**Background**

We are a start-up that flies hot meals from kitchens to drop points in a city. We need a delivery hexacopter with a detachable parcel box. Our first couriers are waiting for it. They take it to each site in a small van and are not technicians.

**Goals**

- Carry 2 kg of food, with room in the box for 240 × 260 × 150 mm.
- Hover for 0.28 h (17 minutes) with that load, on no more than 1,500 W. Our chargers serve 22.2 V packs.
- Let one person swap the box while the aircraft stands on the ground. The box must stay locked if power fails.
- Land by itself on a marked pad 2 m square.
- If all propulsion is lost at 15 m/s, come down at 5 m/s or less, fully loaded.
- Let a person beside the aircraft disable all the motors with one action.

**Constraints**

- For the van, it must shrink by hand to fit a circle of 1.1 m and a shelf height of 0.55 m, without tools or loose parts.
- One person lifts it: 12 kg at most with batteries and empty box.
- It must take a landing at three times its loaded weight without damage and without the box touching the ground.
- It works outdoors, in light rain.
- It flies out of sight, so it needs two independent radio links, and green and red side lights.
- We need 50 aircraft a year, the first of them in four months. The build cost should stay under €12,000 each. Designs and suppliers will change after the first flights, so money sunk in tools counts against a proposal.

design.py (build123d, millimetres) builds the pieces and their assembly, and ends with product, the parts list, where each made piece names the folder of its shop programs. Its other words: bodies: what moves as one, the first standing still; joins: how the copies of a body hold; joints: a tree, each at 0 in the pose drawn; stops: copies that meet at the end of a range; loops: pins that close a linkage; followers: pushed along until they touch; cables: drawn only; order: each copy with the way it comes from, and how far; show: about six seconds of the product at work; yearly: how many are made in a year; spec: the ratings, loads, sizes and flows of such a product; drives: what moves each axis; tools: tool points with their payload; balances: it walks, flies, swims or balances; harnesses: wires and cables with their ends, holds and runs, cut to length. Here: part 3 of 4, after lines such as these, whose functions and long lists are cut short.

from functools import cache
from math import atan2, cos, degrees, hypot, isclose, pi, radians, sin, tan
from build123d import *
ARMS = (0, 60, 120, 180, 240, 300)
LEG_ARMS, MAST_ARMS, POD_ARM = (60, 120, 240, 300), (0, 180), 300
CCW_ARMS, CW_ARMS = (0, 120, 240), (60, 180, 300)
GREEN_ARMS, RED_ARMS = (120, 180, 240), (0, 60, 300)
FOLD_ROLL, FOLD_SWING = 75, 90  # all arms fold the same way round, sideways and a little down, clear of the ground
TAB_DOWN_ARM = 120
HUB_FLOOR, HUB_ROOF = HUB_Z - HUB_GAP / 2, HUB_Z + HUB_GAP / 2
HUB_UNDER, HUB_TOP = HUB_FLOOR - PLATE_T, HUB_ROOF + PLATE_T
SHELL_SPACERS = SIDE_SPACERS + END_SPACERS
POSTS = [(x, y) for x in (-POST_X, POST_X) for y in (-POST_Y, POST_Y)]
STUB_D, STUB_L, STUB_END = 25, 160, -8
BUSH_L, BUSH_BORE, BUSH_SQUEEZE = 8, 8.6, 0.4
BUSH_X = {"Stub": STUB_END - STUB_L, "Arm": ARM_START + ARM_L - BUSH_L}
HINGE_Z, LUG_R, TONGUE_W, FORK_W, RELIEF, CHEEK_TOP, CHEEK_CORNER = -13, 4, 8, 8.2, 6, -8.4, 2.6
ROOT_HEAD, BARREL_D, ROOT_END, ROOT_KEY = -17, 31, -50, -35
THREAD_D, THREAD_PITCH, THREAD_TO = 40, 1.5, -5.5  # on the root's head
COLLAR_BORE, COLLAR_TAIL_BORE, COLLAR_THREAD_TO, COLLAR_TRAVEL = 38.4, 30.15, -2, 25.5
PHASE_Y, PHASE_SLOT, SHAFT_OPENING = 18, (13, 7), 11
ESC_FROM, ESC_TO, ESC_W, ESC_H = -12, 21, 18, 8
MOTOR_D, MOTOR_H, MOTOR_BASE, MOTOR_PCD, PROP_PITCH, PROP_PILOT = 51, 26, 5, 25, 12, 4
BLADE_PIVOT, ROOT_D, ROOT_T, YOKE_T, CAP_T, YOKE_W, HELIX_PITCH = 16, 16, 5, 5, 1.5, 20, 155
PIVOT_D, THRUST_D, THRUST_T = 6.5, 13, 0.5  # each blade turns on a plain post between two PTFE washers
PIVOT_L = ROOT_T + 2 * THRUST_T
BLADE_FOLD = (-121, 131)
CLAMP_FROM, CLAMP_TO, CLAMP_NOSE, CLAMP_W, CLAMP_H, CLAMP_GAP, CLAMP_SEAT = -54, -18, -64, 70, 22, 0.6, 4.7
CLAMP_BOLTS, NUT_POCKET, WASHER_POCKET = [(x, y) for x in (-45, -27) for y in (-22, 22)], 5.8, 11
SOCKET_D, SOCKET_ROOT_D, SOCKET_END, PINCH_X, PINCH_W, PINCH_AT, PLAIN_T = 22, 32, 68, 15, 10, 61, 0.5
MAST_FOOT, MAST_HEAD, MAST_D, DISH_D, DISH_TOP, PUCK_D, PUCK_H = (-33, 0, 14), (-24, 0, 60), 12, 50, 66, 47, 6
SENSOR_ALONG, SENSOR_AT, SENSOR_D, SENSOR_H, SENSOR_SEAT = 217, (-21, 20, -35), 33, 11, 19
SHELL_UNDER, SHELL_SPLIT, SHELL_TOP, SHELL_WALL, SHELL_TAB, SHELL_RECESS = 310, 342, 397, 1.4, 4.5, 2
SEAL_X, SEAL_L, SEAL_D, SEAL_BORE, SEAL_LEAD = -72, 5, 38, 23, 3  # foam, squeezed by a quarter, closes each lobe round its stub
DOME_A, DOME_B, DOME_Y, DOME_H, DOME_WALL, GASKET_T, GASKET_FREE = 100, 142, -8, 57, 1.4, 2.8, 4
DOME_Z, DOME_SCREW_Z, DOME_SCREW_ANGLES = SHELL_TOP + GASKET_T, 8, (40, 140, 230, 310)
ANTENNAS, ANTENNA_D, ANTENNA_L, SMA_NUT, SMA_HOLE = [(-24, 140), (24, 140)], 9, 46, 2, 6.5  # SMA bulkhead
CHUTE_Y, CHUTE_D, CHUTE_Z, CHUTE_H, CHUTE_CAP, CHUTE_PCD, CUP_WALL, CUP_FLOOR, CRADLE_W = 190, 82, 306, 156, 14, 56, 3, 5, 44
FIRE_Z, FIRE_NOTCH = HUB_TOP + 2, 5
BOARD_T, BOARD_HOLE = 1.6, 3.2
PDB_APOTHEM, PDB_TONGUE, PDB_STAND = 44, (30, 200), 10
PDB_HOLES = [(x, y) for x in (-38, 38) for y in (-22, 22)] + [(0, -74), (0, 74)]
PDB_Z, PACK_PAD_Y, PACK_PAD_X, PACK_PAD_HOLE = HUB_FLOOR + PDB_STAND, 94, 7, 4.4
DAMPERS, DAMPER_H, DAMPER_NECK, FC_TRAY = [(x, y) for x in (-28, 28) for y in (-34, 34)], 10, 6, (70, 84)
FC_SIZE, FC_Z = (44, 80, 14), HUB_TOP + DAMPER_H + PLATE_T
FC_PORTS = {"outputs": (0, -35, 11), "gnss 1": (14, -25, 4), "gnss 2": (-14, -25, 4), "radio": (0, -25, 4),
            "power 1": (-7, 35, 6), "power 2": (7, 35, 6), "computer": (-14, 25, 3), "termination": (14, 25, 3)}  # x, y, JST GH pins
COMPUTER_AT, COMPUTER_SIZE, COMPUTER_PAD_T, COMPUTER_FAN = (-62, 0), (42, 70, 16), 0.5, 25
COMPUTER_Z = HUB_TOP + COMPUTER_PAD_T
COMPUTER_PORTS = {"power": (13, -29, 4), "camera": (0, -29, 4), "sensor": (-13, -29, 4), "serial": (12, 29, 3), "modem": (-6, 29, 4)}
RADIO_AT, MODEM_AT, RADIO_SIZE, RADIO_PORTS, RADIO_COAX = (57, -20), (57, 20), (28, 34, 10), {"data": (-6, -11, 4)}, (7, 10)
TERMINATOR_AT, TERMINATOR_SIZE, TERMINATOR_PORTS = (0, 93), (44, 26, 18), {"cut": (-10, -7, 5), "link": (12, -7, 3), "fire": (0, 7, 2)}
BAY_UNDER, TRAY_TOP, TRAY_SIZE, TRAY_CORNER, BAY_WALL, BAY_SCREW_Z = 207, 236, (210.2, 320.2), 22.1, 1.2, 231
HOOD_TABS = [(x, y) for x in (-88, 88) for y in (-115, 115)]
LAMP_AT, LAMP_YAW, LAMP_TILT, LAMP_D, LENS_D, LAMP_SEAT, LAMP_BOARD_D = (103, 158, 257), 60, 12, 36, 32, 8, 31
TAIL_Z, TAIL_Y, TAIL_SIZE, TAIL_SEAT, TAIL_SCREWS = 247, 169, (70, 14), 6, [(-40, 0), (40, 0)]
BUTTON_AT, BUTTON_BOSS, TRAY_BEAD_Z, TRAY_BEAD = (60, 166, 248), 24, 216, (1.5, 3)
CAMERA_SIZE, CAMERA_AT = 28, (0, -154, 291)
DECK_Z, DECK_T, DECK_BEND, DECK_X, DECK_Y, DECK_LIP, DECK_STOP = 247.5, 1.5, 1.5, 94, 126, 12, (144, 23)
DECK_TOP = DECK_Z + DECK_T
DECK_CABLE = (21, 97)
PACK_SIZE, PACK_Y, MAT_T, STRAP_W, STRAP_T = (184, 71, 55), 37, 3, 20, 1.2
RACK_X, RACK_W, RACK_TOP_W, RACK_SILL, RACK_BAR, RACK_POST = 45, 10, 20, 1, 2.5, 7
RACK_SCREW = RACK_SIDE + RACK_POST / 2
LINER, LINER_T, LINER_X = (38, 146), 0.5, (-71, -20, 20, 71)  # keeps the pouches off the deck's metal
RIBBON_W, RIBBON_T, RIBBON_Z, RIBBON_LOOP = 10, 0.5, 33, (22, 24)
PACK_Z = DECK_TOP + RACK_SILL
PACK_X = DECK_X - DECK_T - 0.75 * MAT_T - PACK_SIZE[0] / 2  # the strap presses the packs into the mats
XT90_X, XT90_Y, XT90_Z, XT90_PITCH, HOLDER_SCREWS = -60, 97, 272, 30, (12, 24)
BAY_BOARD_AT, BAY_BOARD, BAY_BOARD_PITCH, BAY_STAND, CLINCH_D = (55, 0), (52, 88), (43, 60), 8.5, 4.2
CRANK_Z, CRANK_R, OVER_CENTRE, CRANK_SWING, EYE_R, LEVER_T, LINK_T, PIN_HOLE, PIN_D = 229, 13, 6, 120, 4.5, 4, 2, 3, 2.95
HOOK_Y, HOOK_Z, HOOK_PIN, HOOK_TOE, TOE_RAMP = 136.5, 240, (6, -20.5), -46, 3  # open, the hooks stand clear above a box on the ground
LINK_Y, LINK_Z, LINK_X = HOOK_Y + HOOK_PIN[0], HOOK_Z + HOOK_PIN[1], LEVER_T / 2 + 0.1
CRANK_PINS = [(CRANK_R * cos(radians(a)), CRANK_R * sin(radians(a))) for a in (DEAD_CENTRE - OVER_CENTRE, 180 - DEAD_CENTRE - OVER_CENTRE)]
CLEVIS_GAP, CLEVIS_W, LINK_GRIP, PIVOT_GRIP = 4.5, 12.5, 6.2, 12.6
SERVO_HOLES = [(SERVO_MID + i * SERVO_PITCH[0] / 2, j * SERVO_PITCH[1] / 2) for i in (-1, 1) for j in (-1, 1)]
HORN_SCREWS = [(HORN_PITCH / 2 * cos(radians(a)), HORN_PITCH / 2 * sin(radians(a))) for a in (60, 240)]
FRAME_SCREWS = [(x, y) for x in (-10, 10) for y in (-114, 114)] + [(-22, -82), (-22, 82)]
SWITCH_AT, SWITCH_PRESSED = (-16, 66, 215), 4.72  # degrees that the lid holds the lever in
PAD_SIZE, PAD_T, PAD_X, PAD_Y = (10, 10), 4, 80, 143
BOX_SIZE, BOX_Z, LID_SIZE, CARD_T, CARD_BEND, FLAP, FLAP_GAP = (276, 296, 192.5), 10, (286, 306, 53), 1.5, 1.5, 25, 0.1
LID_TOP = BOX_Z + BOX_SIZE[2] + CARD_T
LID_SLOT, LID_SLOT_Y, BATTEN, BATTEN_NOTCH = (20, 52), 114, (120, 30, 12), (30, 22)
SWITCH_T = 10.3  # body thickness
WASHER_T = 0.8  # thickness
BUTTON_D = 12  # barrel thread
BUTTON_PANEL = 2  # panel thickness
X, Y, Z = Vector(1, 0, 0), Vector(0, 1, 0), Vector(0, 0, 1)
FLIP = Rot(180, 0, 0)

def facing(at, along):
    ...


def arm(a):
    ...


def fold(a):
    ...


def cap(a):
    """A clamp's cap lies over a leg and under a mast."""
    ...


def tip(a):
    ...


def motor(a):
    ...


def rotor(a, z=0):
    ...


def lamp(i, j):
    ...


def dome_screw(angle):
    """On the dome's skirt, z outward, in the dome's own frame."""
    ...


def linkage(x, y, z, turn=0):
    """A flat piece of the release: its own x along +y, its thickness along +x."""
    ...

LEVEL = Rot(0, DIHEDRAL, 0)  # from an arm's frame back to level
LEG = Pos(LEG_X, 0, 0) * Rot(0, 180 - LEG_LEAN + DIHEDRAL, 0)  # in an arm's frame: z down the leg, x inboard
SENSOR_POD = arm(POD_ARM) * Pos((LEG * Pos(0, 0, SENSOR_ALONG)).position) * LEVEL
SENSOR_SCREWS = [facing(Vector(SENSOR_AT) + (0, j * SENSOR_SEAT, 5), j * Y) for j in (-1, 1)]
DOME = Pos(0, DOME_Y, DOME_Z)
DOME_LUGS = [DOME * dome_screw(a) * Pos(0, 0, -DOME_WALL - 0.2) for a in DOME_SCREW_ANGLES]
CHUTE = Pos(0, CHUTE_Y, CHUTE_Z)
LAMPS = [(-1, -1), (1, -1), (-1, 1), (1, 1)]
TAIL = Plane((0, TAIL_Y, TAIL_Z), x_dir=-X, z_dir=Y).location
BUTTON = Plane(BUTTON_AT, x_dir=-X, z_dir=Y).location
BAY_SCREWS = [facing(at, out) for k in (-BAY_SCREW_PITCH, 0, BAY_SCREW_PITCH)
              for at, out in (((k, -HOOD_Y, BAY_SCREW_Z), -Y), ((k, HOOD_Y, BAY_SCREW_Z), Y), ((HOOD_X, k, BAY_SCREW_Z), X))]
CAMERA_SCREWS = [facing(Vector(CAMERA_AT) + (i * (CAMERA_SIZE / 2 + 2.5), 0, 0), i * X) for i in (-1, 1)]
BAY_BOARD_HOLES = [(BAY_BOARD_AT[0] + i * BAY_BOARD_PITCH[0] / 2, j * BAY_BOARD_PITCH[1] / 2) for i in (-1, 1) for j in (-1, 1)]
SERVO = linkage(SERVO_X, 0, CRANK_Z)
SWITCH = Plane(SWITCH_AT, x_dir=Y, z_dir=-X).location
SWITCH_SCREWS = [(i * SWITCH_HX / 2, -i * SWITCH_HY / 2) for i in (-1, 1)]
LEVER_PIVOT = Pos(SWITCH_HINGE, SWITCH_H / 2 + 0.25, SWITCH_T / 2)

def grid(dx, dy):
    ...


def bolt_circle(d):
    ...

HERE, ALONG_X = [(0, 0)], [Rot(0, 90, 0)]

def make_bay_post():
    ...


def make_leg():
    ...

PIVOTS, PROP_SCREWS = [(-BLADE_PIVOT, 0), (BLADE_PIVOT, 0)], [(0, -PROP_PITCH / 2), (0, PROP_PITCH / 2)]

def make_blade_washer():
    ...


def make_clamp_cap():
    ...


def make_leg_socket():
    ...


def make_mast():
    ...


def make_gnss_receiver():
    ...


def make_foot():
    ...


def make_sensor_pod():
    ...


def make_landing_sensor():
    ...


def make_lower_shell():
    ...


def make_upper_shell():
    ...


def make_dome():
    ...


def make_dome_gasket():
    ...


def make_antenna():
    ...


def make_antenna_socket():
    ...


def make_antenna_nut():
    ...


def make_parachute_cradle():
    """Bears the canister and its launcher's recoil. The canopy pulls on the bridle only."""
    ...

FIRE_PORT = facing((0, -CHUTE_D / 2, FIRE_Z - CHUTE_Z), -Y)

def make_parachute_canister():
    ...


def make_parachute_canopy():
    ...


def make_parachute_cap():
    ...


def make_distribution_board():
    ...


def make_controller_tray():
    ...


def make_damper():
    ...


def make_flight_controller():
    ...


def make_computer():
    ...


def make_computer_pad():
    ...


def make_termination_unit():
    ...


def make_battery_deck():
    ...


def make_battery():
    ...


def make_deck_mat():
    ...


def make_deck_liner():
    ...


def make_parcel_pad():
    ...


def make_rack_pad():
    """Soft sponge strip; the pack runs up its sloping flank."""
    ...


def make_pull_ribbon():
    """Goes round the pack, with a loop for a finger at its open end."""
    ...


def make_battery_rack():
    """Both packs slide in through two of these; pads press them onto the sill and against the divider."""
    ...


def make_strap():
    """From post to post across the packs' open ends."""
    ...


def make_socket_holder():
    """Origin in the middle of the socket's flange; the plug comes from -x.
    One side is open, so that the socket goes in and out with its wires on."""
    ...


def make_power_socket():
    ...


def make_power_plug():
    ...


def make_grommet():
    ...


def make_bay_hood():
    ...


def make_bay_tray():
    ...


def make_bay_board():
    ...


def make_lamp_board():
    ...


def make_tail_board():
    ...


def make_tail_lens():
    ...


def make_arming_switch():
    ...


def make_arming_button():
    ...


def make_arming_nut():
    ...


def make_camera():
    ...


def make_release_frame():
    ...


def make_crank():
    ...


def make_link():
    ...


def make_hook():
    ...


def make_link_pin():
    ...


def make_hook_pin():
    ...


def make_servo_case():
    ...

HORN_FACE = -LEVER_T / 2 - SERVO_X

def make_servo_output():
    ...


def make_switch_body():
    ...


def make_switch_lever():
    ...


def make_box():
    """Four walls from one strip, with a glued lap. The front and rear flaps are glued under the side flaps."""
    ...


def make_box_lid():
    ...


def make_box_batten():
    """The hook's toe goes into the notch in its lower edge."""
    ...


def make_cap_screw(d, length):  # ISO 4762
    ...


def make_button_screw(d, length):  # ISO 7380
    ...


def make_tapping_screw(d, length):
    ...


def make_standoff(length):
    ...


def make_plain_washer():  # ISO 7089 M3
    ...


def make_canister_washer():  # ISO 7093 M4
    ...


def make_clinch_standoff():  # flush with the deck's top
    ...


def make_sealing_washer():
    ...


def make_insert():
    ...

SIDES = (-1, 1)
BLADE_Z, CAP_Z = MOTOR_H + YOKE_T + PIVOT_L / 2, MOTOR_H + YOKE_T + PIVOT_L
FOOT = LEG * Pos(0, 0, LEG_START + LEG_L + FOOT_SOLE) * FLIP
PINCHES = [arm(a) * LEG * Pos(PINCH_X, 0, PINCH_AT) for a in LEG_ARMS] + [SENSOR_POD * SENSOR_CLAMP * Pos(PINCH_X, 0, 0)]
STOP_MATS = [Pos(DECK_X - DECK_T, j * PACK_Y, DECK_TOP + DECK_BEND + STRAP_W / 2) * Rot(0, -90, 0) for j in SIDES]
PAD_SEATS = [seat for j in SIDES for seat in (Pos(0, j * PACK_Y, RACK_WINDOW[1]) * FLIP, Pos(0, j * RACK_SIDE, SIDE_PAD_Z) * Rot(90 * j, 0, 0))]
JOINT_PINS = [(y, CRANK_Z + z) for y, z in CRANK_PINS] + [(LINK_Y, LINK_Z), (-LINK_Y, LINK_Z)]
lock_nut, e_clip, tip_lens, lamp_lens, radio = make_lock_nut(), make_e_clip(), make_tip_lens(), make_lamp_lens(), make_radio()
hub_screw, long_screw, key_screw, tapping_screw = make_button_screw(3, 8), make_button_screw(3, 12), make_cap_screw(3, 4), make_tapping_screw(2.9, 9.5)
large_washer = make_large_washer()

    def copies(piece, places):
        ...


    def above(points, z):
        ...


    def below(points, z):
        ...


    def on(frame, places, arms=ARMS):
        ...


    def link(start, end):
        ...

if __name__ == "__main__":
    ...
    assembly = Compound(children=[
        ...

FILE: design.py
        *copies(make_blade_washer(), on(rotor, above(PIVOTS, MOTOR_H + YOKE_T) + above(PIVOTS, CAP_Z - THRUST_T))),  # Blade washer
        *copies(make_button_screw(4, 12), on(rotor, above(PIVOTS, CAP_Z + CAP_T))),  # Blade screw
        *copies(make_leg_socket(), map(arm, LEG_ARMS)),  # Leg socket
        *copies(make_clamp_cap(), map(cap, ARMS)),  # Clamp cap
        *copies(make_mast(), map(arm, MAST_ARMS)),  # Mast
        *copies(large_washer, on(cap, below(CLAMP_BOLTS, -CLAMP_SEAT))),  # Cap washer
        *copies(make_cap_screw(3, 16), on(cap, below(CLAMP_BOLTS, -CLAMP_SEAT - WASHER_T))),  # Clamp bolt
        *copies(large_washer, on(cap, above(CLAMP_BOLTS, CLAMP_SEAT), LEG_ARMS)),  # Socket washer
        *copies(lock_nut, [cap(a) * p for a in ARMS for p in above(CLAMP_BOLTS, CLAMP_SEAT + WASHER_T * (a in LEG_ARMS))]),  # Clamp nut
        *copies(make_gnss_receiver(), on(arm, [LEVEL * Pos(MAST_HEAD[0], 0, DISH_TOP)], MAST_ARMS)),  # GNSS receiver
        *copies(make_leg(), on(arm, [LEG * Rot(0, -90, 0)], LEG_ARMS)),  # Leg
        *copies(make_foot(), on(arm, [FOOT], LEG_ARMS)),  # Foot
        *copies(make_plain_washer(), [p * facing((0, j * PINCH_W / 2, 0), j * Y) for p in PINCHES for j in SIDES]),  # Pinch washer
        *copies(make_cap_screw(3, 16), [p * facing((0, -PINCH_W / 2 - PLAIN_T, 0), -Y) for p in PINCHES]),  # Pinch bolt
        *copies(lock_nut, [p * facing((0, PINCH_W / 2 + PLAIN_T, 0), Y) for p in PINCHES]),  # Pinch nut
        SENSOR_POD * make_sensor_pod(),  # Sensor pod-1
        SENSOR_POD * Pos(SENSOR_AT) * make_landing_sensor(),  # Landing sensor-1
        *copies(make_cap_screw(2.5, 8), [SENSOR_POD * s for s in SENSOR_SCREWS]),  # Sensor screw
        Pos(0, 0, 0) * make_lower_shell(),  # Lower shell-1
        Pos(0, 0, 0) * make_upper_shell(),  # Upper shell-1
        *copies(hub_screw, below(SHELL_SPACERS, SHELL_UNDER + SHELL_RECESS)),  # Lower shell screw
        *copies(long_screw, above(SHELL_SPACERS, HUB_TOP + SHELL_TAB)),  # Upper shell screw
        Pos(0, DOME_Y, SHELL_TOP) * make_dome_gasket(),  # Dome gasket-1
        DOME * make_dome(),  # Dome-1
        *copies(make_insert(), DOME_LUGS),  # Dome insert
        *copies(make_sealing_washer(), [DOME * dome_screw(a) for a in DOME_SCREW_ANGLES]),  # Sealing washer
        *copies(make_button_screw(3, 6), [DOME * dome_screw(a) * Pos(0, 0, 0.8) for a in DOME_SCREW_ANGLES]),  # Dome screw
        *copies(make_antenna_socket(), above(ANTENNAS, SHELL_TOP - SHELL_WALL)),  # Antenna socket
        *copies(make_antenna_nut(), above(ANTENNAS, SHELL_TOP)),  # Antenna nut
        *copies(make_antenna(), above(ANTENNAS, SHELL_TOP + SMA_NUT)),  # Antenna
        Pos(0, 0, 0) * make_parachute_cradle(),  # Parachute cradle-1
        CHUTE * make_parachute_canister(),  # Parachute canister-1
        CHUTE * make_parachute_canopy(),  # Parachute canopy-1
        CHUTE * make_parachute_cap(),  # Parachute cap-1
        *copies(make_canister_washer(), [CHUTE * p for p in below(bolt_circle(CHUTE_PCD), -CUP_FLOOR)]),  # Canister washer
        *copies(make_button_screw(4, 14), [CHUTE * p for p in below(bolt_circle(CHUTE_PCD), -CUP_FLOOR - 1)]),  # Canister screw
        *copies(make_standoff(PDB_STAND), above(PDB_HOLES, HUB_FLOOR)),  # Hub standoff
        Pos(0, 0, PDB_Z) * make_distribution_board(),  # Distribution board-1
        *copies(make_button_screw(3, 6), below(PDB_HOLES, HUB_UNDER) + above(PDB_HOLES, PDB_Z + BOARD_T)),  # Hub standoff screw
        *copies(make_damper(), above(DAMPERS, HUB_TOP)),  # Damper
        Pos(0, 0, HUB_TOP + DAMPER_H) * make_controller_tray(),  # Controller tray-1
        Pos(0, 0, FC_Z) * make_flight_controller(),  # Flight controller-1
        Pos(*COMPUTER_AT, HUB_TOP) * make_computer_pad(),  # Computer pad-1
        Pos(*COMPUTER_AT, COMPUTER_Z) * make_computer(),  # Computer-1
        Pos(*RADIO_AT, HUB_TOP) * radio,  # Radio-1
        Pos(*MODEM_AT, HUB_TOP) * radio,  # Modem-1
        Pos(*TERMINATOR_AT, HUB_TOP) * make_termination_unit(),  # Termination unit-1
        *copies(make_bay_post(), above(POSTS, DECK_TOP)),  # Bay post
        *copies(make_button_screw(4, 10), below(POSTS, DECK_Z) + above(POSTS, HUB_FLOOR)),  # Post screw
        Pos(0, 0, DECK_Z) * make_battery_deck(),  # Battery deck-1
        Pos(*DECK_CABLE, DECK_TOP) * make_grommet(),  # Grommet-1
        *copies(make_deck_mat(), STOP_MATS),  # Deck mat
        *copies(make_deck_liner(), above([(x, 0) for x in LINER_X], DECK_TOP)),  # Deck liner
        *copies(make_battery_rack(), above([(i * RACK_X, 0) for i in SIDES], DECK_TOP)),  # Battery rack
        *copies(make_rack_pad(), [Pos(i * RACK_X, 0, PACK_Z) * seat for i in SIDES for seat in PAD_SEATS]),  # Rack pad
        *copies(tapping_screw, below(grid(2 * RACK_X, 2 * RACK_SCREW), DECK_Z)),  # Rack screw
        *copies(make_battery(), above([(PACK_X, j * PACK_Y) for j in SIDES], PACK_Z)),  # Battery
        *copies(make_pull_ribbon(), [Pos(PACK_X, j * PACK_Y, PACK_Z + RIBBON_Z) * Rot(90 - 90 * j, 0, 0) for j in SIDES]),  # Pull ribbon
        Pos(0, 0, PACK_Z + 3) * make_strap(),  # Strap-1
        *copies(make_socket_holder(), above([(XT90_X, j * XT90_Y) for j in SIDES], XT90_Z)),  # Socket holder
        *copies(make_power_socket(), above([(XT90_X, j * XT90_Y) for j in SIDES], XT90_Z)),  # Power socket
        *copies(make_power_plug(), above([(XT90_X, j * XT90_Y) for j in SIDES], XT90_Z)),  # Power plug
        *copies(tapping_screw, [facing((XT90_X - 2.5, y, XT90_Z + z), -X) for y, z in grid(2 * XT90_Y, XT90_PITCH)]),  # Flange screw
        *copies(tapping_screw, below([(XT90_X + x, j * XT90_Y) for j in SIDES for x in HOLDER_SCREWS], DECK_Z)),  # Holder screw
        *copies(make_clinch_standoff(), below(BAY_BOARD_HOLES, DECK_TOP)),  # Bay standoff
        Pos(*BAY_BOARD_AT, DECK_Z - BAY_STAND) * FLIP * make_bay_board(),  # Bay board-1
        *copies(make_button_screw(3, 6), below(BAY_BOARD_HOLES, DECK_Z - BAY_STAND - BOARD_T)),  # Bay standoff screw
        Pos(0, 0, 0) * make_bay_hood(),  # Bay hood-1
        *copies(tapping_screw, below(HOOD_TABS, DECK_Z)),  # Hood screw
        Pos(0, 0, 0) * make_bay_tray(),  # Bay tray-1
        *copies(tapping_screw, BAY_SCREWS),  # Tray screw
        *copies(make_parcel_pad(), above(grid(2 * PAD_X, 2 * PAD_Y), BAY_UNDER - PAD_T)),  # Parcel pad
        *copies(make_lamp_board(), [lamp(*k) * Pos(0, 0, -LAMP_SEAT) for k in LAMPS]),  # Lamp board
        lamp(*LAMPS[0]) * lamp_lens,  # Green corner lens-1
        lamp(*LAMPS[1]) * lamp_lens,  # White corner lens-1
        *copies(lamp_lens, [lamp(*k) for k in LAMPS[2:]]),  # Rear corner lens
        TAIL * Pos(0, 0, -TAIL_SEAT) * make_tail_board(),  # Tail board-1
        TAIL * make_tail_lens(),  # Tail lens-1
        *copies(tapping_screw, [TAIL * p for p in above(TAIL_SCREWS, BOARD_T)]),  # Tail screw
        BUTTON * make_arming_switch(),  # Arming switch-1
        BUTTON * make_arming_button(),  # Arming button-1
        BUTTON * make_arming_nut(),  # Arming nut-1
        Pos(CAMERA_AT) * make_camera(),  # Camera-1

        *copies(hub_screw, CAMERA_SCREWS),  # Camera screw
        Pos(0, 0, 0) * make_release_frame(),  # Release frame-1
        *copies(tapping_screw, above(FRAME_SCREWS, DECK_TOP)),  # Frame screw
        SERVO * make_servo_case(),  # Servo case-1
        SERVO * make_servo_output(),  # Servo output-1
        *copies(tapping_screw, [SERVO * p for p in above(SERVO_HOLES, 2.5)]),  # Ear screw
        linkage(-LEVER_T / 2, 0, CRANK_Z) * make_crank(),  # Crank-1
        *copies(hub_screw, [linkage(LEVER_T / 2, y, CRANK_Z + z) for y, z in HORN_SCREWS]),  # Crank screw
        *copies(make_link(), [link(*JOINT_PINS[k::2]) for k in (0, 1)]),  # Link
        *copies(make_hook(), [Rot(0, 0, turn) * linkage(-LEVER_T / 2, HOOK_Y, HOOK_Z) for turn in (0, 180)]),  # Hook
        *copies(make_link_pin(), [linkage(-LEVER_T / 2, y, z) for y, z in JOINT_PINS]),  # Link pin
        *copies(e_clip, [linkage(LINK_GRIP - LEVER_T / 2 + 0.05, y, z, 90) for y, z in JOINT_PINS]),  # Link clip
        *copies(make_hook_pin(), [linkage(-CLEVIS_W / 2, y, HOOK_Z) for y in (HOOK_Y, -HOOK_Y)]),  # Hook pin
        *copies(e_clip, [linkage(PIVOT_GRIP - CLEVIS_W / 2 + 0.05, y, HOOK_Z, 90) for y in (HOOK_Y, -HOOK_Y)]),  # Hook clip
        SWITCH * make_switch_body(),  # Parcel switch-1
        SWITCH * LEVER_PIVOT * Rot(0, 0, -SWITCH_PRESSED) * LEVER_PIVOT.inverse() * make_switch_lever(),  # Switch lever-1
        *copies(make_tapping_screw(2.9, 16), [SWITCH * p for p in above(SWITCH_SCREWS, SWITCH_T)]),  # Long tapping screw
        Pos(0, 0, BOX_Z) * make_box(),  # Box-1
        Pos(0, 0, LID_TOP) * FLIP * make_box_lid(),  # Box lid-1
        *copies(make_box_batten(), [Rot(0, 0, turn) * Pos(0, BOX_SIZE[1] / 2 - CARD_T, HOOK_Z + HOOK_TOE - BATTEN_NOTCH[1] + BATTEN[1] / 2) * Rot(90, 0, 0) for turn in (0, 180)]),  # Box batten
    ])


# ---- The product
def each(name, *numbers):
    return [f"{name}-{n}" for n in numbers]


def first(name, count, skip=0):
    return each(name, *range(skip + 1, skip + count + 1))


def set_of(name, n, count):
    """The copies that belong to the nth arm or unit."""
    return first(name, count, (n - 1) * count)


def way(place, v):
    return [round(c, 5) for c in (place * Pos(v)).position - place.position]


def spot(place, *p):
    return [round(c, 3) for c in (place * Pos(*p)).position]


def put(names, along, travel, **more):
    return {"put": [names] if isinstance(names, str) else names, "from": list(along), "travel": travel, **more}


def group(name, base, *steps):
    return {"group": name, "steps": [{"put": [base]}, *steps]}


def thread(d, start, end, male=False, pitch=None):
    return {"male": male, "d": d, "pitch": pitch or {2.5: 0.45, 3: 0.5, 4: 0.7}[d], "from": list(start), "to": list(end)}


def tapped(d, points, z0, z1):
    return [thread(d, (x, y, z0), (x, y, z1)) for x, y in points]


def made(folder, material, finish, **more):
    return {"folder": folder, "material": material, "finish": finish, **more}


def unit(name, material, finish, grams, **more):
    return {"bought": name, "material": material, "finish": finish, "grams": grams, **more}


AL6061, AL7075, ANODISED, BLACK, KRAFT = "aluminium 6061-T6", "aluminium 7075-T6", "black anodised", "#1c1d20 plastic", "#c4a583 card"
MOTOR = "brushless outrunner motor 4412, 340 KV, 22.2 V 700 W, shaft 4"
SERVO_UNIT = "digital servo 40 x 20 with aluminium disc horn, 2 N m at 6.8 V"
SWITCH_UNIT = "lever microswitch V3, long lever 50 mm, 5 A 250 V"
PARACHUTE = "drone rescue parachute unit for 14 kg, 8 m2, with launcher"
PROPELLER = "folding propeller 18 x 6.1 inch, carbon-filled nylon, sold in balanced CW and CCW pairs"
BUTTON_UNIT = "panel push button 12 mm, latching, flush, 2 A"
NUMBERED = list(enumerate(ARMS, 1))

PIECES = {
    **{name: made(name.lower().replace(" ", "_"), AL7075, ANODISED) for name in (
        "Lower plate", "Upper plate", "Stub tube", "Controller tray", "Crank", "Link", "Hook")},
    **{name: made(name.lower().replace(" ", "_"), "carbon fibre", BLACK) for name in ("Arm tube", "Leg")},
    **{name: made(name.lower().replace(" ", "_"), AL6061, ANODISED) for name in ("Root block", "Hub spacer", "Bay post", "Arm knuckle", "Motor mount")},
    **{name: made(name.lower().replace(" ", "_"), "PA12", BLACK) for name in (
        "Motor pod", "Leg socket", "Clamp cap", "Mast", "Sensor pod", "Parachute cradle", "Socket holder", "Battery rack", "Bay hood", "Bay tray", "Release frame")},
    **{name: made(name.lower().replace(" ", "_"), "FR4", "green") for name in ("Distribution board", "Bay board", "Lamp board", "Tail board")},
    "Root knuckle": made("root_knuckle", AL6061, ANODISED, threads=[thread(THREAD_D, (THREAD_TO, 0, 0), (ROOT_HEAD, 0, 0), True, THREAD_PITCH)]),
    "Lock collar": made("lock_collar", "acetal (POM)", BLACK, threads=[thread(THREAD_D, (ROOT_HEAD, 0, 0), (COLLAR_THREAD_TO, 0, 0), False, THREAD_PITCH)]),
    "Green tip lens": made("tip_lens", "PETG", "#35d07a plastic"),
    "Red tip lens": made("tip_lens", "PETG", "#e8403c plastic"),
    "Green corner lens": made("lamp_lens", "PETG", "#a6e0b4 plastic"),
    "White corner lens": made("lamp_lens", "PETG", "white plastic"),
    "Rear corner lens": made("lamp_lens", "PETG", "#4a4c50 plastic"),
    "Tail lens": made("tail_lens", "PETG", "#e0202c plastic"),
    "Foot": made("foot", "rubber EPDM", "black rubber"),
    "Lower shell": made("lower_shell", "PA12", "white paint"),
    "Upper shell": made("upper_shell", "PA12", "white paint"),
    "Dome": made("dome", "ASA", "white paint"),
    **{name: made(name.lower().replace(" ", "_"), "foam", "black rubber") for name in ("Dome gasket", "Deck mat", "Rack pad", "Parcel pad", "Stub bush", "Arm bush", "Lobe seal")},
    "Battery deck": made("battery_deck", "aluminium 5052-H32", ANODISED),
    "Deck liner": made("deck_liner", "PET", BLACK),
    "Link pin": made("link_pin", "stainless steel 303", "stainless steel"),
    "Hook pin": made("hook_pin", "stainless steel 303", "stainless steel"),
    "Box": made("box", "card", KRAFT),
    "Box lid": made("box_lid", "card", KRAFT),
    "Box batten": made("box_batten", "plywood", "plywood"),
    "Motor base": unit(MOTOR, "aluminium 7075", ANODISED, 24, threads=tapped(3, bolt_circle(MOTOR_PCD), 0, MOTOR_BASE)),
    "Motor stator": unit(MOTOR, "copper on silicon steel", "copper", 86),
    "Motor bearing": unit(MOTOR, "bearing steel", "steel", 2),
    "Motor bell": unit(MOTOR, "aluminium and steel", ANODISED, 56, threads=tapped(3, [(0, -PROP_PITCH / 2), (0, PROP_PITCH / 2)], MOTOR_H, MOTOR_H - 5.2)),
    "Propeller yoke": unit(PROPELLER, "aluminium 7075", ANODISED, 9, threads=tapped(4, PIVOTS, YOKE_T + PIVOT_L, 0)),
    "Propeller cap": unit(PROPELLER, "aluminium 7075", ANODISED, 2.5),
    **{f"Propeller blade {hand}": unit(PROPELLER, "PA6, carbon-filled", BLACK, 18) for hand in ("CCW", "CW")},
    "Blade washer": unit(PROPELLER, "PTFE", "black plastic", 0.1),
    "Blade screw": unit(PROPELLER, "steel", "blackened steel", 1.5, threads=[thread(4, (0, 0, -12), (0, 0, 0), True)]),
    "Hinge pin": unit("slotted spring pin ISO 8752 4 x 20, heavy duty, stainless", "stainless spring steel 301", "stainless steel", 1.2),
    "Speed controller": unit("brushless speed controller 6S 40 A with status LED", "FR4", "black plastic", 14),
    "Thermal pad": unit("self-adhesive thermal pad 33 x 11 x 2", "silicone", "grey rubber", 1.5),
    "GNSS receiver": unit("GNSS receiver with compass, CAN, 5 V 0.5 W", "ABS", "white plastic", 20),
    "Landing sensor": unit("downward camera with range finder, USB, 5 V 1 W", "ABS", "light grey plastic", 16,
                           threads=[thread(2.5, (0, j * SENSOR_D / 2, 5), (0, j * (SENSOR_SEAT - 9), 5)) for j in (-1, 1)]),
    "Camera": unit("forward camera 28 mm, USB, 5 V 1 W", "ABS", "#3a3d44 plastic", 22,
                   threads=[thread(3, (i * CAMERA_SIZE / 2, 0, 0), (i * (CAMERA_SIZE / 2 - 6.5), 0, 0)) for i in (-1, 1)]),
    "Flight controller": unit("flight controller with three inertial units, 5 V 3 W", "ABS", "#e07020 plastic", 73),
    "Computer": unit("companion computer with its own cooler, 12 V 7 W", "aluminium", "grey anodised", 66),
    "Computer pad": unit("thermally conductive adhesive pad 42 x 70 x 0.5, 1.5 W/mK", "silicone", "grey rubber", 3),
    "Radio": unit("control and telemetry radio 900 MHz, 5 V 2 W", "aluminium", "#27508c plastic", 15),
    "Modem": unit("LTE modem, USB, 5 V 2.5 W", "aluminium", "light grey plastic", 18),
    "Termination unit": unit("flight termination unit with its own receiver, inertial sensor and supply, and a hand-held transmitter", "ABS", "#c0281e plastic", 35),
    "Antenna": unit("rod antenna 46 mm, SMA", "TPE", "black plastic", 6, threads=[thread(6.35, (0, 0, 0), (0, 0, 8), False, 0.7)]),
    "Antenna socket": unit("SMA bulkhead socket, sealed", "brass", "brass", 3, threads=[thread(6.35, (0, 0, 10), (0, 0, 0), True, 0.7)]),
    "Antenna nut": unit("SMA nut 1/4-36", "brass", "brass", 0.4, threads=[thread(6.35, (0, 0, 0), (0, 0, SMA_NUT), False, 0.7)]),
    "Sealing washer": unit("rubber sealing washer 3 x 6 x 1", "rubber EPDM", "light grey rubber", 0.03),
    **{name: unit("large or penny washer ISO7093 M3, 9 x 0.8, zinc steel", "steel", "zinc steel", 0.35) for name in ("Cap washer", "Socket washer")},
    "Parachute canister": unit(PARACHUTE, "PC", "#8d919b plastic", 250, threads=tapped(4, bolt_circle(CHUTE_PCD), 0, 9.5)),
    "Parachute canopy": unit(PARACHUTE, "fabric", "#e06020 fabric", 330),
    "Parachute cap": unit(PARACHUTE, "PP", "#f0b81e plastic", 15),
    "Bridle sling": unit("sewn aramid webbing sling 10 mm, 8 kN", "fabric", "#1c1d20 fabric", 2),
    "Canister washer": unit("large or penny washer ISO7093 M4, 12 x 1, zinc steel", "steel", "zinc steel", 0.8),
    "Damper": unit("vibration damper ball 12 x 10", "silicone", "#3aa0d8 rubber", 1),
    "Battery": unit("lithium polymer battery pack 6S 22.2 V 12 Ah 15C, with protection board and thermistor", "lithium polymer", "#232326 plastic", 1480),
    "Strap": unit("hook-and-loop strap 20 x 300", "fabric", "#8c1c20 fabric", 4),
    "Pull ribbon": unit(f"self-adhesive battery pull ribbon {RIBBON_W} mm, with finger loop", "fabric", "#b02028 fabric", 2),
    "Arming switch": unit(BUTTON_UNIT, "stainless steel 304", "stainless steel", 5, threads=[thread(BUTTON_D, (0, 0, 0), (0, 0, -12), True, 0.75)]),
    "Arming button": unit(BUTTON_UNIT, "stainless steel 304", "stainless steel", 0.8),
    "Arming nut": unit(BUTTON_UNIT, "nickel brass", "nickel", 1.1, threads=[thread(BUTTON_D, (0, 0, -BUTTON_PANEL), (0, 0, -BUTTON_PANEL - 3), False, 0.75)]),
    "Power socket": unit("XT90 panel socket with 8 AWG leads", "PA6", "#e08a20 plastic", 9),
    "Power plug": unit("XT90-S anti-spark plug", "PA6", "#e08a20 plastic", 9),
    "Grommet": unit("rubber grommet for a 18 mm hole, 18 x 14, 1.5 mm panel", "rubber", "black rubber", 1.4),
    "Servo case": unit(SERVO_UNIT, "pa6, glass-filled", "black plastic", 58),
    "Servo output": unit(SERVO_UNIT, "aluminium", "aluminium", 4, threads=tapped(3, HORN_SCREWS, HORN_FACE, HORN_FACE - 4.5)),
    "Parcel switch": unit(SWITCH_UNIT, "pbt", "black plastic", 6.1),
    "Switch lever": unit(SWITCH_UNIT, "stainless steel 304", "stainless steel", 1),
    "Hub standoff": unit(f"hexagon standoff M3 x {PDB_STAND}, female-female, 5.5 across flats, aluminium", "aluminium", "aluminium", 0.5,
                         threads=tapped(3, HERE, 0, PDB_STAND)),
    **{name: {"bought": size, "finish": finish} for size, finish, names in (
        ("ISO7380 M3x8", "stainless steel", ("Lower hub screw", "Upper hub screw", "Spacer screw", "Lower shell screw", "Base screw", "Camera screw", "Crank screw")),
        ("ISO7380 M3x6", "stainless steel", ("Dome screw", "Hub standoff screw", "Bay standoff screw")),
        ("ISO7380 M3x10", "stainless steel", ("Yoke screw",)),
        ("ISO7380 M3x12", "stainless steel", ("Upper shell screw",)),
        ("ISO7380 M4x10", "stainless steel", ("Post screw",)),
        ("ISO7380 M4x14", "stainless steel", ("Canister screw",)),
        ("ISO4762 M3x4", "blackened steel", ("Block key screw", "Root key screw")),
        ("ISO4762 M2.5x3", "blackened steel", ("Arm key screw", "Mount key screw")),
        ("ISO4762 M3x10", "stainless steel", ("Mount screw",)),
        ("ISO4762 M3x16", "stainless steel", ("Clamp bolt", "Pinch bolt")),
        ("ISO4762 M2.5x16", "stainless steel", ("Pod screw",)),
        ("ISO4762 M2.5x8", "stainless steel", ("Sensor screw",)),
        ("ISO10511 M3", "stainless steel", ("Clamp nut", "Pinch nut")),
        ("TAPPING 2.9x9.5", "stainless steel", ("Flange screw", "Holder screw", "Rack screw", "Hood screw", "Tray screw", "Tail screw", "Frame screw", "Ear screw")),
        ("TAPPING 2.9x16", "stainless steel", ("Long tapping screw",)),
        ("STANDOFF M3x10", "stainless steel", ("Bay standoff",)),
        ("ISO7089 M3", "stainless steel", ("Pinch washer",)),
        ("ORING 27.5x1.5", "black rubber", ("Collar O-ring",)),
        ("DIN6799 2.3", "stainless steel", ("Link clip", "Hook clip")),
        ("INSERT M3x4", "brass", ("Dome insert",))) for name in names},
}

BODIES = {"frame": ["Lower plate-1"],
          "crank": ["Servo output-1", "Crank-1", *first("Crank screw", 2), *first("Link pin", 2), *first("Link clip", 2)],
          "rear link": ["Link-1"], "front link": ["Link-2"], "switch lever": ["Switch lever-1"], "arming button": ["Arming button-1"],
          "rear hook": ["Hook-1", "Link pin-3", "Link clip-3"], "front hook": ["Hook-2", "Link pin-4", "Link clip-4"],
          "parcel": ["Box-1", "Box lid-1", *first("Box batten", 2)]}
JOINTS = [{"name": "release", "type": "hinge", "on": "frame", "moves": "crank", "at": [0, 0, CRANK_Z], "axis": [1, 0, 0], "range": [0, CRANK_SWING]},
          {"name": "switch lever", "type": "hinge", "on": "frame", "moves": "switch lever", "at": spot(SWITCH * LEVER_PIVOT, 0, 0, 0), "axis": [-1, 0, 0],
           "range": [0, SWITCH_PRESSED]},
          {"name": "arming button", "type": "slide", "on": "frame", "moves": "arming button", "at": list(BUTTON_AT), "axis": [0, -1, 0], "range": [0, 1.5]},
          {"name": "parcel drop", "type": "slide", "on": "frame", "moves": "parcel", "at": [0, 0, LID_TOP], "axis": [0, 0, -1], "range": [0, BOX_Z],
           "after": {"release": CRANK_SWING}, "comes_out": True, "holds_by": ["Hook-1", "Box batten-1"]}]
LOOPS, STOPS = [], [{"joint": "release", "at": 0, "between": ["Crank-1", "Release frame-1"]}]
DRIVES = [{"joint": "release", "by": ["Servo case-1", "Servo output-1"], "rated": 0.6, "peak": 1.75, "speed": 330}]  # on 6 V
for end, j, (pin_y, pin_z) in zip(("rear", "front"), (1, -1), CRANK_PINS):
    JOINTS += [{"name": f"{end} link", "type": "hinge", "on": "crank", "moves": f"{end} link", "at": [LINK_X, pin_y, CRANK_Z + pin_z], "axis": [1, 0, 0]},
               {"name": f"{end} hook", "type": "hinge", "on": "frame", "moves": f"{end} hook", "at": [0, j * HOOK_Y, HOOK_Z], "axis": [1, 0, 0]}]
    LOOPS += [{"between": [f"{end} link", f"{end} hook"], "at": [LINK_X, j * LINK_Y, LINK_Z], "axis": [1, 0, 0]}]

CORNER_LENSES = ["Green corner lens-1", "White corner lens-1", *first("Rear corner lens", 2)]
JOINS = [  # every screw in metal has thread locker, which no join names
    *[[name, "Upper plate-1", "glue"] for name in ("Radio-1", "Modem-1", "Termination unit-1")],  # foam tape that peels off
    ["Computer pad-1", "Upper plate-1", "glue"], ["Computer-1", "Computer pad-1", "glue"],
    ["Flight controller-1", "Controller tray-1", "glue"],  # foam tape that peels off
    *[[damper, plate, "snap"] for damper in first("Damper", 4) for plate in ("Upper plate-1", "Controller tray-1")],
    *[[insert, "Upper shell-1", "press"] for insert in first("Dome insert", 4)],  # knurled and set by heat
    *[[standoff, "Battery deck-1", "press"] for standoff in first("Bay standoff", 4)],  # self-clinching
    ["Dome gasket-1", "Upper shell-1", "glue"],
    *[[mat, "Battery deck-1", "glue"] for mat in first("Deck mat", 2) + first("Deck liner", 4)],
    *[[strip, "Bay tray-1", "glue"] for strip in first("Parcel pad", 4)],
    *[[strip, f"Battery rack-{n}", "glue"] for n in (1, 2) for strip in set_of("Rack pad", n, 4)],
    *[[board, other, "glue"] for board, lens in zip((*first("Lamp board", 4), "Tail board-1"), (*CORNER_LENSES, "Tail lens-1"))
      for other in ("Bay hood-1", lens)],  # bedded in clear silicone, which also fills the gap round the lens
    *[[f"Power plug-{n}", f"Power socket-{n}", "press"] for n in (1, 2)],  # held by its contact springs, and pulled by hand
    *[[batten, "Box-1", "glue"] for batten in first("Box batten", 2)],  # box and lid also have their own flaps glued
    ["Box lid-1", "Box-1", "rests"],
    *[[f"Pull ribbon-{n}", f"Battery-{n}", "glue"] for n in (1, 2)],
    *[[f"Bridle sling-{k}", f"Stub tube-{ARMS.index(a) + 1}", "tie"] for k, a in enumerate(LEG_ARMS, 1)],
    *[["Strap-1", post, "tie"] for post in first("Bay post", 2)],  # wrapped round the post and shut by hook and loop
    ["Sensor pod-1", f"Leg-{LEG_ARMS.index(POD_ARM) + 1}", "clamp"],
]


def pinch(k, a):
    near, far = way(arm(a), -Y), way(arm(a), Y)
    return [put(f"Pinch washer-{2 * k - 1}", near, 15), put(f"Pinch bolt-{k}", near, 30), put(f"Pinch washer-{2 * k}", far, 15), put(f"Pinch nut-{k}", far, 15)]


root_steps, arm_steps, leg_steps, propeller_steps = [], [], [], []
for n, a in NUMBERED:
    out, back, across, up, down = (way(arm(a), v) for v in (X, -X, Y, Z, -Z))
    lens = f"Green tip lens-{GREEN_ARMS.index(a) + 1}" if a in GREEN_ARMS else f"Red tip lens-{RED_ARMS.index(a) + 1}"
    pair = set_of("Propeller blade CCW", CCW_ARMS.index(a) + 1, 2) if a in CCW_ARMS else set_of("Propeller blade CW", CW_ARMS.index(a) + 1, 2)
    stator = [f"Motor base-{n}", f"Motor stator-{n}", *set_of("Motor bearing", n, 2)]
    unlocked, sense = 360 * COLLAR_TRAVEL / THREAD_PITCH - 180 * (a == TAB_DOWN_ARM), up if a in CCW_ARMS else down
    BODIES[f"arm {n}"] = [*(f"{name}-{n}" for name in ("Arm knuckle", "Collar O-ring", "Arm tube", "Arm bush", "Arm key screw", "Motor mount", "Mount key screw", "Thermal pad", "Speed controller", "Motor pod")),
                          *stator, lens, *set_of("Mount screw", n, 2), *set_of("Base screw", n, 4), *set_of("Pod screw", n, 4)]
    BODIES[f"collar {n}"] = [f"Lock collar-{n}"]
    propeller_hub = [f"Propeller yoke-{n}", f"Propeller cap-{n}", *set_of("Blade washer", n, 4), *set_of("Blade screw", n, 2)]
    BODIES[f"rotor {n}"] = [f"Motor bell-{n}", *propeller_hub, *set_of("Yoke screw", n, 2)]
    BODIES |= {f"blade {n}{letter}": [name] for letter, name in zip("ab", pair)}
    JOINTS += [
        {"name": f"fold {n}", "type": "hinge", "on": "frame", "moves": f"arm {n}", "at": spot(fold(a), 0, 0, HINGE_Z), "axis": way(fold(a), Y),
         "range": [0, FOLD_SWING], "after": {f"lock {n}": unlocked}, "holds_by": [f"Hinge pin-{n}", f"Arm knuckle-{n}"]},
        # The collar rides on the arm and folds with it; its thread takes the root's only while the arm is straight.
        {"name": f"lock {n}", "type": "screw", "on": f"arm {n}", "moves": f"collar {n}", "at": spot(arm(a), 0, 0, 0), "axis": out, "pitch": THREAD_PITCH,
         "range": [0, unlocked], "holds_by": [f"Collar O-ring-{n}", f"Lock collar-{n}"]},
        {"name": f"rotor {n}", "type": "hinge", "on": f"arm {n}", "moves": f"rotor {n}", "at": spot(motor(a), 0, 0, 0), "axis": sense},
        *[{"name": f"blade {n}{letter}", "type": "hinge", "on": f"rotor {n}", "moves": f"blade {n}{letter}", "at": spot(rotor(a, MOTOR_H + YOKE_T), i * BLADE_PIVOT, 0, 0),
           "axis": sense, "range": list(BLADE_FOLD), "holds_by": [f"Blade washer-{4 * n - (i < 0)}", name]} for letter, i, name in zip("ab", (1, -1), pair)]]
    STOPS += [*[{"joint": f"fold {n}", "at": end, "between": [f"Arm knuckle-{n}", f"Root knuckle-{n}"]} for end in (0, FOLD_SWING)],
              {"joint": f"lock {n}", "at": 0, "between": [f"Lock collar-{n}", f"Arm knuckle-{n}"]}]
    DRIVES += [{"joint": f"rotor {n}", "by": [f"Motor stator-{n}", f"Motor bell-{n}"], "rated": 0.5, "peak": 0.9, "speed": 5800 * 6}]
    JOINS += [[f"Stub tube-{n}", f"Root block-{n}", "glue"], [f"Stub tube-{n}", f"Root knuckle-{n}", "glue"], [f"Arm tube-{n}", f"Arm knuckle-{n}", "glue"],
              [f"Stub bush-{n}", f"Stub tube-{n}", "press"], [f"Arm bush-{n}", f"Arm tube-{n}", "press"], [f"Lobe seal-{n}", f"Stub tube-{n}", "press"],
              [f"Hinge pin-{n}", f"Root knuckle-{n}", "press"], [f"Motor mount-{n}", f"Arm tube-{n}", "clamp"], [lens, f"Motor pod-{n}", "glue"],
              [f"Thermal pad-{n}", f"Motor mount-{n}", "glue"], [f"Speed controller-{n}", f"Thermal pad-{n}", "glue"]]  # the pad's own tack
    root_steps += [group(f"root {n}", f"Root block-{n}", put(f"Stub tube-{n}", out, 40), put(f"Block key screw-{n}", across, 15), put(f"Lobe seal-{n}", out, 80),
                         put(f"Root knuckle-{n}", out, 50), put(f"Root key screw-{n}", down, 15), put(f"Stub bush-{n}", back, 15)),
                   put(f"@root {n}", Z, 60), put(set_of("Lower hub screw", n, 4), -Z, 15)]
    arm_steps += [put(f"Collar O-ring-{n}", out, 25), put(f"Arm knuckle-{n}", out, 40), put(f"Hinge pin-{n}", way(fold(a), Y), 40), put(f"Lock collar-{n}", out, 80),
                  group(f"arm {n}", f"Arm tube-{n}", put(f"Arm bush-{n}", out, 15), put(f"Motor mount-{n}", out, 50),
                        put(f"Mount key screw-{n}", down, 15), put(set_of("Mount screw", n, 2), up, 25),
                        put([*stator, f"Motor bell-{n}"], up, 20), put(set_of("Base screw", n, 4), down, 35), put(f"Thermal pad-{n}", down, 30)),
                  put(f"@arm {n}", out, 60), put(f"Arm key screw-{n}", down, 30), put(f"Speed controller-{n}", down, 30),
                  put(f"Motor pod-{n}", down, 30), put(set_of("Pod screw", n, 4), down, 30), put(lens, out, 10)]
    propeller_steps += [put([*propeller_hub, *pair], up, 15), put(set_of("Yoke screw", n, 2), up, 25)]
    if a in LEG_ARMS:
        k, along = LEG_ARMS.index(a) + 1, way(arm(a) * LEG, Z)
        halves = [put(f"Leg socket-{k}", down, 30), put(f"Clamp cap-{n}", up, 30), put(set_of("Socket washer", k, 4), down, 30)]
        fitted = [put(f"Leg-{k}", along, 50), *pinch(k, a)]
        if a == POD_ARM:
            fitted += [group("sensor", "Sensor pod-1", put("Landing sensor-1", -Z, 20), put("Sensor screw-1", way(arm(a), -Y), 15), put("Sensor screw-2", across, 15)),
                       put("@sensor", along, 200), *pinch(5, a)]
        fitted += [put(f"Foot-{k}", along, 30)]
        JOINS += [[f"Leg socket-{k}", f"Root knuckle-{n}", "clamp"], [f"Leg socket-{k}", f"Leg-{k}", "clamp"], [f"Foot-{k}", f"Leg-{k}", "glue"]]
    else:
        k = MAST_ARMS.index(a) + 1
        halves, fitted = [put(f"Clamp cap-{n}", down, 30), put(f"Mast-{k}", up, 30)], [put(f"GNSS receiver-{k}", Z, 15)]
        JOINS += [[f"Mast-{k}", f"Root knuckle-{n}", "clamp"], [f"GNSS receiver-{k}", f"Mast-{k}", "glue"]]
    JOINS += [[f"Clamp cap-{n}", f"Root knuckle-{n}", "clamp"]]
    leg_steps += [*halves, put(set_of("Cap washer", n, 4), way(cap(a), -Z), 60), put(set_of("Clamp bolt", n, 4), way(cap(a), -Z), 60),
                  *[{"put": set_of("Clamp nut", n, 4)[k::2], "path": [way(cap(a), 25 * Z), way(cap(a), 30 * j * Y)]} for k, j in enumerate((-1, 1))], *fitted]

ORDER = [
    {"put": ["Lower plate-1"]},
    put(first("Hub standoff", 6), Z, 15), put(first("Hub standoff screw", 6), -Z, 15),
    put("Distribution board-1", Z, 20), put(first("Hub standoff screw", 6, 6), Z, 30),
    put(first("Bay post", 4), -Z, 15), put(first("Post screw", 4, 4), Z, 20),
    put(first("Hub spacer", 12), Z, 20), put(first("Spacer screw", 4), -Z, 15), put("Parachute cradle-1", Z, 60),
    *root_steps, *arm_steps,
    put("Upper plate-1", Z, 40), put(first("Upper hub screw", 28), Z, 15), {"put": first("Bridle sling", 4), "in_place": "tied"},
    put(first("Damper", 4), Z, 15), put("Controller tray-1", Z, 15), put("Flight controller-1", Z, 15),
    put("Computer pad-1", Z, 50), put(["Computer-1", "Radio-1", "Modem-1", "Termination unit-1"], Z, 50),
    *leg_steps,
    put("Lower shell-1", -Z, 400), put(first("Lower shell screw", 8), -Z, 20),
    group("release", "Release frame-1",
          put(["Servo case-1", "Servo output-1"], -Z, 40), put(first("Ear screw", 4), X, 40),
          put(["Parcel switch-1", "Switch lever-1"], -X, 20), put(first("Long tapping screw", 2), -X, 25),
          group("crank", "Crank-1", put(first("Link pin", 2), -X, 12)), put("@crank", X, 20), put(first("Crank screw", 2), X, 20),
          put(first("Hook", 2), -Z, 20), put(first("Hook pin", 2), -X, 25), put(first("Hook clip", 2), -Z, 15),
          put(first("Link", 2), X, 20), put(first("Link pin", 2, 2), -X, 12), put(first("Link clip", 4), -Z, 15)),
    group("hood", "Bay hood-1",
          *[put(name, way(lamp(*corner), Z), 20) for n, corner in enumerate(LAMPS) for name in (f"Lamp board-{n + 1}", CORNER_LENSES[n])],
          put("Tail board-1", Y, 15), put("Tail lens-1", Y, 15), put(first("Tail screw", 2), Y, 15),
          put(["Arming switch-1", "Arming button-1"], Y, 30), put("Arming nut-1", -Y, 30), put("Camera-1", -Y, 40), put("Camera screw-1", -X, 15), put("Camera screw-2", X, 15)),
    group("bay", "Battery deck-1",
          put(first("Bay standoff", 4), Z, 30), put("Grommet-1", Z, 10), put(first("Deck liner", 4), Z, 30), put(first("Deck mat", 2), Z, 30),
          put("@release", -Z, 20), put(first("Frame screw", 6), Z, 20),
          put(first("Socket holder", 2), Z, 25), put(first("Holder screw", 4), -Z, 20),
          *[step for n in (1, 2) for step in (group(f"rack {n}", f"Battery rack-{n}", put(set_of("Rack pad", n, 4), X, 20)), put(f"@rack {n}", Z, 30))],
          put(first("Rack screw", 4), -Z, 30), put("Bay board-1", -Z, 30), put(first("Bay standoff screw", 4), -Z, 30),
          put("@hood", Z, 80), put(first("Hood screw", 4), -Z, 35)),
    put("@bay", -Z, 320), put(first("Post screw", 4), -Z, 35),
    put(first("Power socket", 2), -X, 45), put(first("Flange screw", 4), -X, 45),  # the sockets hang from the hub on their finished leads
    *[step for n in (1, 2) for step in (group(f"pack {n}", f"Battery-{n}", {"put": [f"Pull ribbon-{n}"], "in_place": "wound"}), put(f"@pack {n}", -X, 220))],
    {"put": ["Strap-1"], "in_place": "tied"}, put(first("Power plug", 2), -X, 60),
    group("tray", "Bay tray-1", put(first("Parcel pad", 4), -Z, 10)), put("@tray", -Z, 80),
    *[put(each("Tray screw", k, k + 3, k + 6), side, 20) for k, side in ((1, -Y), (2, Y), (3, X))],
    put(["Parachute canister-1", "Parachute canopy-1", "Parachute cap-1"], Z, 60), put(first("Canister washer", 4), -Z, 20), put(first("Canister screw", 4), -Z, 20),
    group("top", "Upper shell-1", *[put(f"Dome insert-{n}", way(dome_screw(a), Z), 12) for n, a in enumerate(DOME_SCREW_ANGLES, 1)],
          {"put": first("Antenna socket", 2), "path": [[0, 0, -24], [0, -50, 0], [0, 0, -70]]},
          put(first("Antenna nut", 2), Z, 15), put(first("Antenna", 2), Z, 15), put("Dome gasket-1", Z, 25)),
    put("@top", Z, 140), put(first("Upper shell screw", 8), Z, 70),
    put("Dome-1", Z, 70), *[put(f"{name}-{n}", way(dome_screw(a), Z), 12) for n, a in enumerate(DOME_SCREW_ANGLES, 1) for name in ("Sealing washer", "Dome screw")],
    *propeller_steps,
    group("parcel", "Box-1", put(first("Box batten", 2), Z, 30), put("Box lid-1", Z, 60)),
    # The box slides in from the side under the open hooks and is lifted onto the pegs; its lid presses the switch, and the servo shuts the hooks.
    {"put": ["@parcel"], "path": [[0, 0, -BOX_Z], [-400, 0, 0]]},
]

# Supply rails
#   VBAT   22.2 V from two 6S packs in parallel, each with its own protection board, 68 A in hover and 189 A for seconds:
#          XT90 sockets, 8 AWG silicone leads (68 A each, so that one pack alone bears the hover), shunts, distribution board
#   VBAT1 to VBAT6   the six arms, 12.5 A each at rated torque and 31.5 A at peak: a 30 A time-lag fuse, then 12 AWG silicone (38 A)
#   +5V_1, +5V_2   2 A each, from VBAT, each through its own 1 A fuse: flight controller, and through it both GNSS receivers and the radio
#   +12V   2 A, from VBAT through its own 2 A fuse: computer, and through its USB ports camera, landing sensor and modem
#   +6V    3 A, from the bay board (VBAY, 2 A fuse): release servo, and through a fuse (+6V_L) the lamps
# Each motor has its 40 A speed controller under it; power and throttle come through the arm, across the fold.
# The stop: the throttle buffer runs only while the termination unit holds CUT low and the arming switch holds SAFE low.
# If either lets go, or its plug is out, resistors hold all six throttles at zero. The termination unit then fires the
# parachute if the aircraft is flying; over a serial link the flight controller can trigger it, and learns that it has fired.
# The flight controller reads the arming switch on SAFE_FC, and arms only while that is low.
HARNESSES = []


def port(on, at, size, socket):
    x, y, pins = socket
    return {"on": on, "by": f"JST GH {pins}", "at": [at[0] + x, at[1] + y, at[2] + size[2]], "out": [0, 0, 1], "row": [1, 0, 0], "keyed": "labelled"}


def controller(name):
    return port("Flight controller-1", (0, 0, FC_Z), FC_SIZE, FC_PORTS[name])


def computer(name):
    return port("Computer-1", (*COMPUTER_AT, COMPUTER_Z), COMPUTER_SIZE, COMPUTER_PORTS[name])


def hub(number, **more):
    return {"board": "Distribution board-1", "ref": f"J{number}", "keyed": "labelled", **more}


def bay(number):
    return {"board": "Bay board-1", "ref": f"J{number}", "keyed": "labelled"}


def lead(on, place, at, out, row=X, by="lead", **more):
    return {"on": on, "by": by, "at": spot(place, *at), "out": way(place, out), "row": way(place, row), **more}


def tape(on, at, along):
    return {"by": "tape", "on": on, "at": list(at), "along": list(along)}


def dab(on, at, along):
    return {**tape(on, at, along), "by": "glue"}


def tie(on, at, along):
    return {"tie": on, "at": list(at), "along": list(along)}


def wires(a, b, nets, size="AWG28", amps=0.1):
    """Pin to pin, in order. Thin wires have PTFE insulation, under the 1.0 that a JST GH contact takes."""
    skin = "PTFE" if size in ("AWG26", "AWG28") else "silicone"
    signals = iter(("white", "yellow", "blue", "green", "orange", "violet", "grey", "brown", "pink", "white-blue"))
    colours = ["red" if net[0] == "+" or net[:2] == "VB" or net[:4] == "PACK" else "black" if net in ("GND", "LAMP") else next(signals) for net in nets]
    return [[net, f"{a}.{k}", f"{b}.{k}", f"{size} {colour} {skin}", amps if colour in ("red", "black") else 0.01] for k, (net, colour) in enumerate(zip(nets, colours), 1)]


def harness(name, after, ends, runs, holds={}, **conductors):
    HARNESSES.append({"name": name, "after": after, "ends": ends, "holds": holds, "runs": runs, **conductors})


def jumper(name, after, a, b, nets, via, holds={}, cover="twisted", **rating):
    harness(name, after, {"a": a, "b": b}, [{"via": ["a", *via, "b"], **({"cover": cover} if cover else {})}], holds, wires=wires("a", "b", nets, **rating))


def cable(name, after, a, b, kind, d, via, holds={}, **more):
    harness(name, after, {"a": a, "b": b}, [["a", *via, "b"]], holds, cables=[{"kind": kind, "d": d, "from": "a", "to": "b", **more}])


WORLD, USB = Pos(0, 0, 0), ("+5V", "D-", "D+", "GND")
USB_CORES = [[net, str(k), str(k), colour, 0.2] for k, (net, colour) in enumerate(zip(USB, ("red", "white", "green", "black")), 1)]

for n, a in NUMBERED:
    esc = f"Speed controller-{n}"
    harness(f"Arm {n}", esc,
            {"power": hub(2 + n), "throttle": hub(8 + n),
             "esc": lead(esc, tip(a), (ESC_FROM, 0, 3), -X, Y, "solder", pins={str(k): spot(tip(a), ESC_FROM, y, 3) for k, y in enumerate((-4, 4, 0.8, -0.8), 1)})},
            [["power", 29, "stub"], {"via": ["throttle", 46, "stub"], "cover": "twisted"},
             {"via": ["stub", 504, spot(arm(a), 0, 0, 0), "arm"], "cover": "braid"}, ["arm", 20.5, "esc"]],
            {name.lower(): {"by": f"{name} bush-{n}", "at": spot(arm(a), x + BUSH_L / 2, 0, 0), "along": way(arm(a), X)} for name, x in BUSH_X.items()},
            wires=wires("power", "esc", ("GND", f"VBAT{n}"), "AWG12", 12.5)
            + [[f"ESC{n}", "throttle.1", "esc.3", "AWG26 white PTFE", 0.01], ["GND", "throttle.2", "esc.4", "AWG26 black PTFE", 0.01]])
    harness(f"Motor {n}", esc,
            {"esc": lead(esc, tip(a), (0, ESC_W / 2, 3), Y.rotate(Axis.X, 30), X, "solder", pitch=4),
             "motor": lead(f"Motor stator-{n}", motor(a), (0, PHASE_Y, MOTOR_BASE + 0.5), -Z, pitch=4)},
            [["esc", 19, "motor"]],
            wires=[[f"{phase}{n}", f"esc.{k}", f"motor.{k}", "AWG14 black silicone", 17.8] for k, phase in enumerate("UVW", 1)])

for n, j in ((1, -1), (2, 1)):
    y, nets = j * XT90_Y, (f"PACK{n}", "GND")
    jumper(f"Pack lead {n}", "Distribution board-1", lead(f"Power socket-{n}", WORLD, (XT90_X + 16, y, XT90_Z), X, Z, pitch=11),
           hub(n, out=[0, 0, -1]), nets, [125, [-15, y, 272], [14, y, 285]], cover=None, size="AWG8", amps=34)
    jumper(f"Battery lead {n}", f"Power plug-{n}", lead(f"Battery-{n}", WORLD, (PACK_X - PACK_SIZE[0] / 2, j * PACK_Y, 296), -X, Z, pitch=6),
           lead(f"Power socket-{n}", WORLD, (XT90_X - 22.5, y, XT90_Z), -X, Z, "XT90", drawn=f"Power plug-{n}"), nets,
           [100, [-116, j * 68, 284]], cover=None, size="AWG8", amps=34)
    jumper(f"Controller supply {n}", "Computer-1", hub(14 + n), controller(f"power {n}"), (f"+5V_{n}", f"+5V_{n}", f"AMPS{n}", "VOLTS", "GND", "GND"),
           [90, [7 * j, 58, 378], [7 * j, 46, 394]], size="AWG26", amps=0.6)

jumper("Controller outputs", "Computer-1", hub(19), controller("outputs"), (*(f"PWM{n}" for n, _ in NUMBERED), "SERVO", "PARCEL", "LIGHTS", "SAFE_FC", "GND"),
       [100, [0, -60, 380], [0, -47, 398]])
jumper("Computer supply", "Computer-1", hub(20), computer("power"), ("+12V", "+12V", "GND", "GND"), [105, [-12, -63, 365], [-36, -42, 388]], size="AWG26", amps=0.5)
jumper("Computer link", "Computer-1", controller("computer"), computer("serial"), ("TX>RX", "RX>TX", "GND"), [60, [-32, 27, 394]])
jumper("Radio link", "Computer-1", controller("radio"), port("Radio-1", (*RADIO_AT, HUB_TOP), RADIO_SIZE, RADIO_PORTS["data"]), ("+5V", "TX>RX", "RX>TX", "GND"),
       [90, [12, -33, 398], [42, -35, 388]], amps=0.4)
jumper("Modem link", "Computer-1", computer("modem"), port("Modem-1", (*MODEM_AT, HUB_TOP), RADIO_SIZE, RADIO_PORTS["data"]), USB,
       [80, [-60, 40, 382], [-45, 46, 360], "plate", 115, [25, 46, 354], [40, 42, 362], [47, 20, 378]], {"plate": tape("Upper plate-1", (-20, 46, HUB_TOP + 1.2), X)}, amps=0.5)
TERMINATOR = {name: port("Termination unit-1", (*TERMINATOR_AT, HUB_TOP), TERMINATOR_SIZE, socket) for name, socket in TERMINATOR_PORTS.items()}
jumper("Motor cut", "Computer-1", hub(17), TERMINATOR["cut"], ("+5V", "GND", "CUT", "CUT", "GND"), [75, [-9, 66, 372], [-10, 76, 385]])
jumper("Termination link", "Computer-1", controller("termination"), TERMINATOR["link"], ("TX>RX", "RX>TX", "GND"), [90, [18, 38, 400], [16, 72, 394]])
jumper("Firing lead", "Parachute canister-1", TERMINATOR["fire"], lead("Parachute canister-1", CHUTE * FIRE_PORT, (0, 0, 0), Z, pitch=1.3), ("FIRE", "GND"),
       [74, [0, 108, 382], [0, 118, 364], [0, 135, FIRE_Z]], size="AWG26")

for n, a in enumerate(MAST_ARMS, 1):
    i = round(cos(radians(a)))
    jumper(f"GNSS lead {n}", f"GNSS receiver-{n}", lead(f"GNSS receiver-{n}", arm(a) * LEVEL, (MAST_HEAD[0] + 1, 0, DISH_TOP), -Z, Y, pitch=1),
           {**controller(f"gnss {n}"), "fitted_in_place": True}, ("+5V", "CAN_H", "CAN_L", "GND"),
           [143, spot(arm(a), -29, 0, 27), spot(arm(a), -38, 0, 17.4), spot(arm(a), -50, 0, 17.2), spot(arm(a), -62, 0, 14), spot(arm(a), SEAL_X, 0, STUB_D / 2 + 1.2),
            "stub", 145, [i * 112, 0, 354], [i * 84, -8, 376], [i * 30, -23, 394]],
           {"stub": tape(f"Stub tube-{ARMS.index(a) + 1}", spot(arm(a), -120, 0, STUB_D / 2 + 1.2), way(arm(a), X))})

for n, (unit_name, at, leaves, via) in enumerate((("Radio-1", RADIO_AT, X, [110, [82, 15, 363], [66, 48, 360], "plate", 120, [22, 114, 374], [-16, 126, 378]]),
                                                  ("Modem-1", MODEM_AT, Y, [55, "plate", 90, [26, 122, 362]])), 1):
    cable(f"Antenna lead {n}", "@top", lead(unit_name, Pos(*at, HUB_TOP), (*RADIO_COAX, RADIO_SIZE[2] + 1.2), Z, Z.cross(leaves), "U.FL", exit=list(leaves)),
          lead(f"Antenna socket-{n}", Pos(*ANTENNAS[n - 1], SHELL_TOP - SHELL_WALL), (0, 0, -6), -Z), "coax", 1.13, via,
          {"plate": tape("Upper plate-1", (56 - 6 * n, 76, HUB_TOP + 0.7), (-0.4, 0.9, 0))})
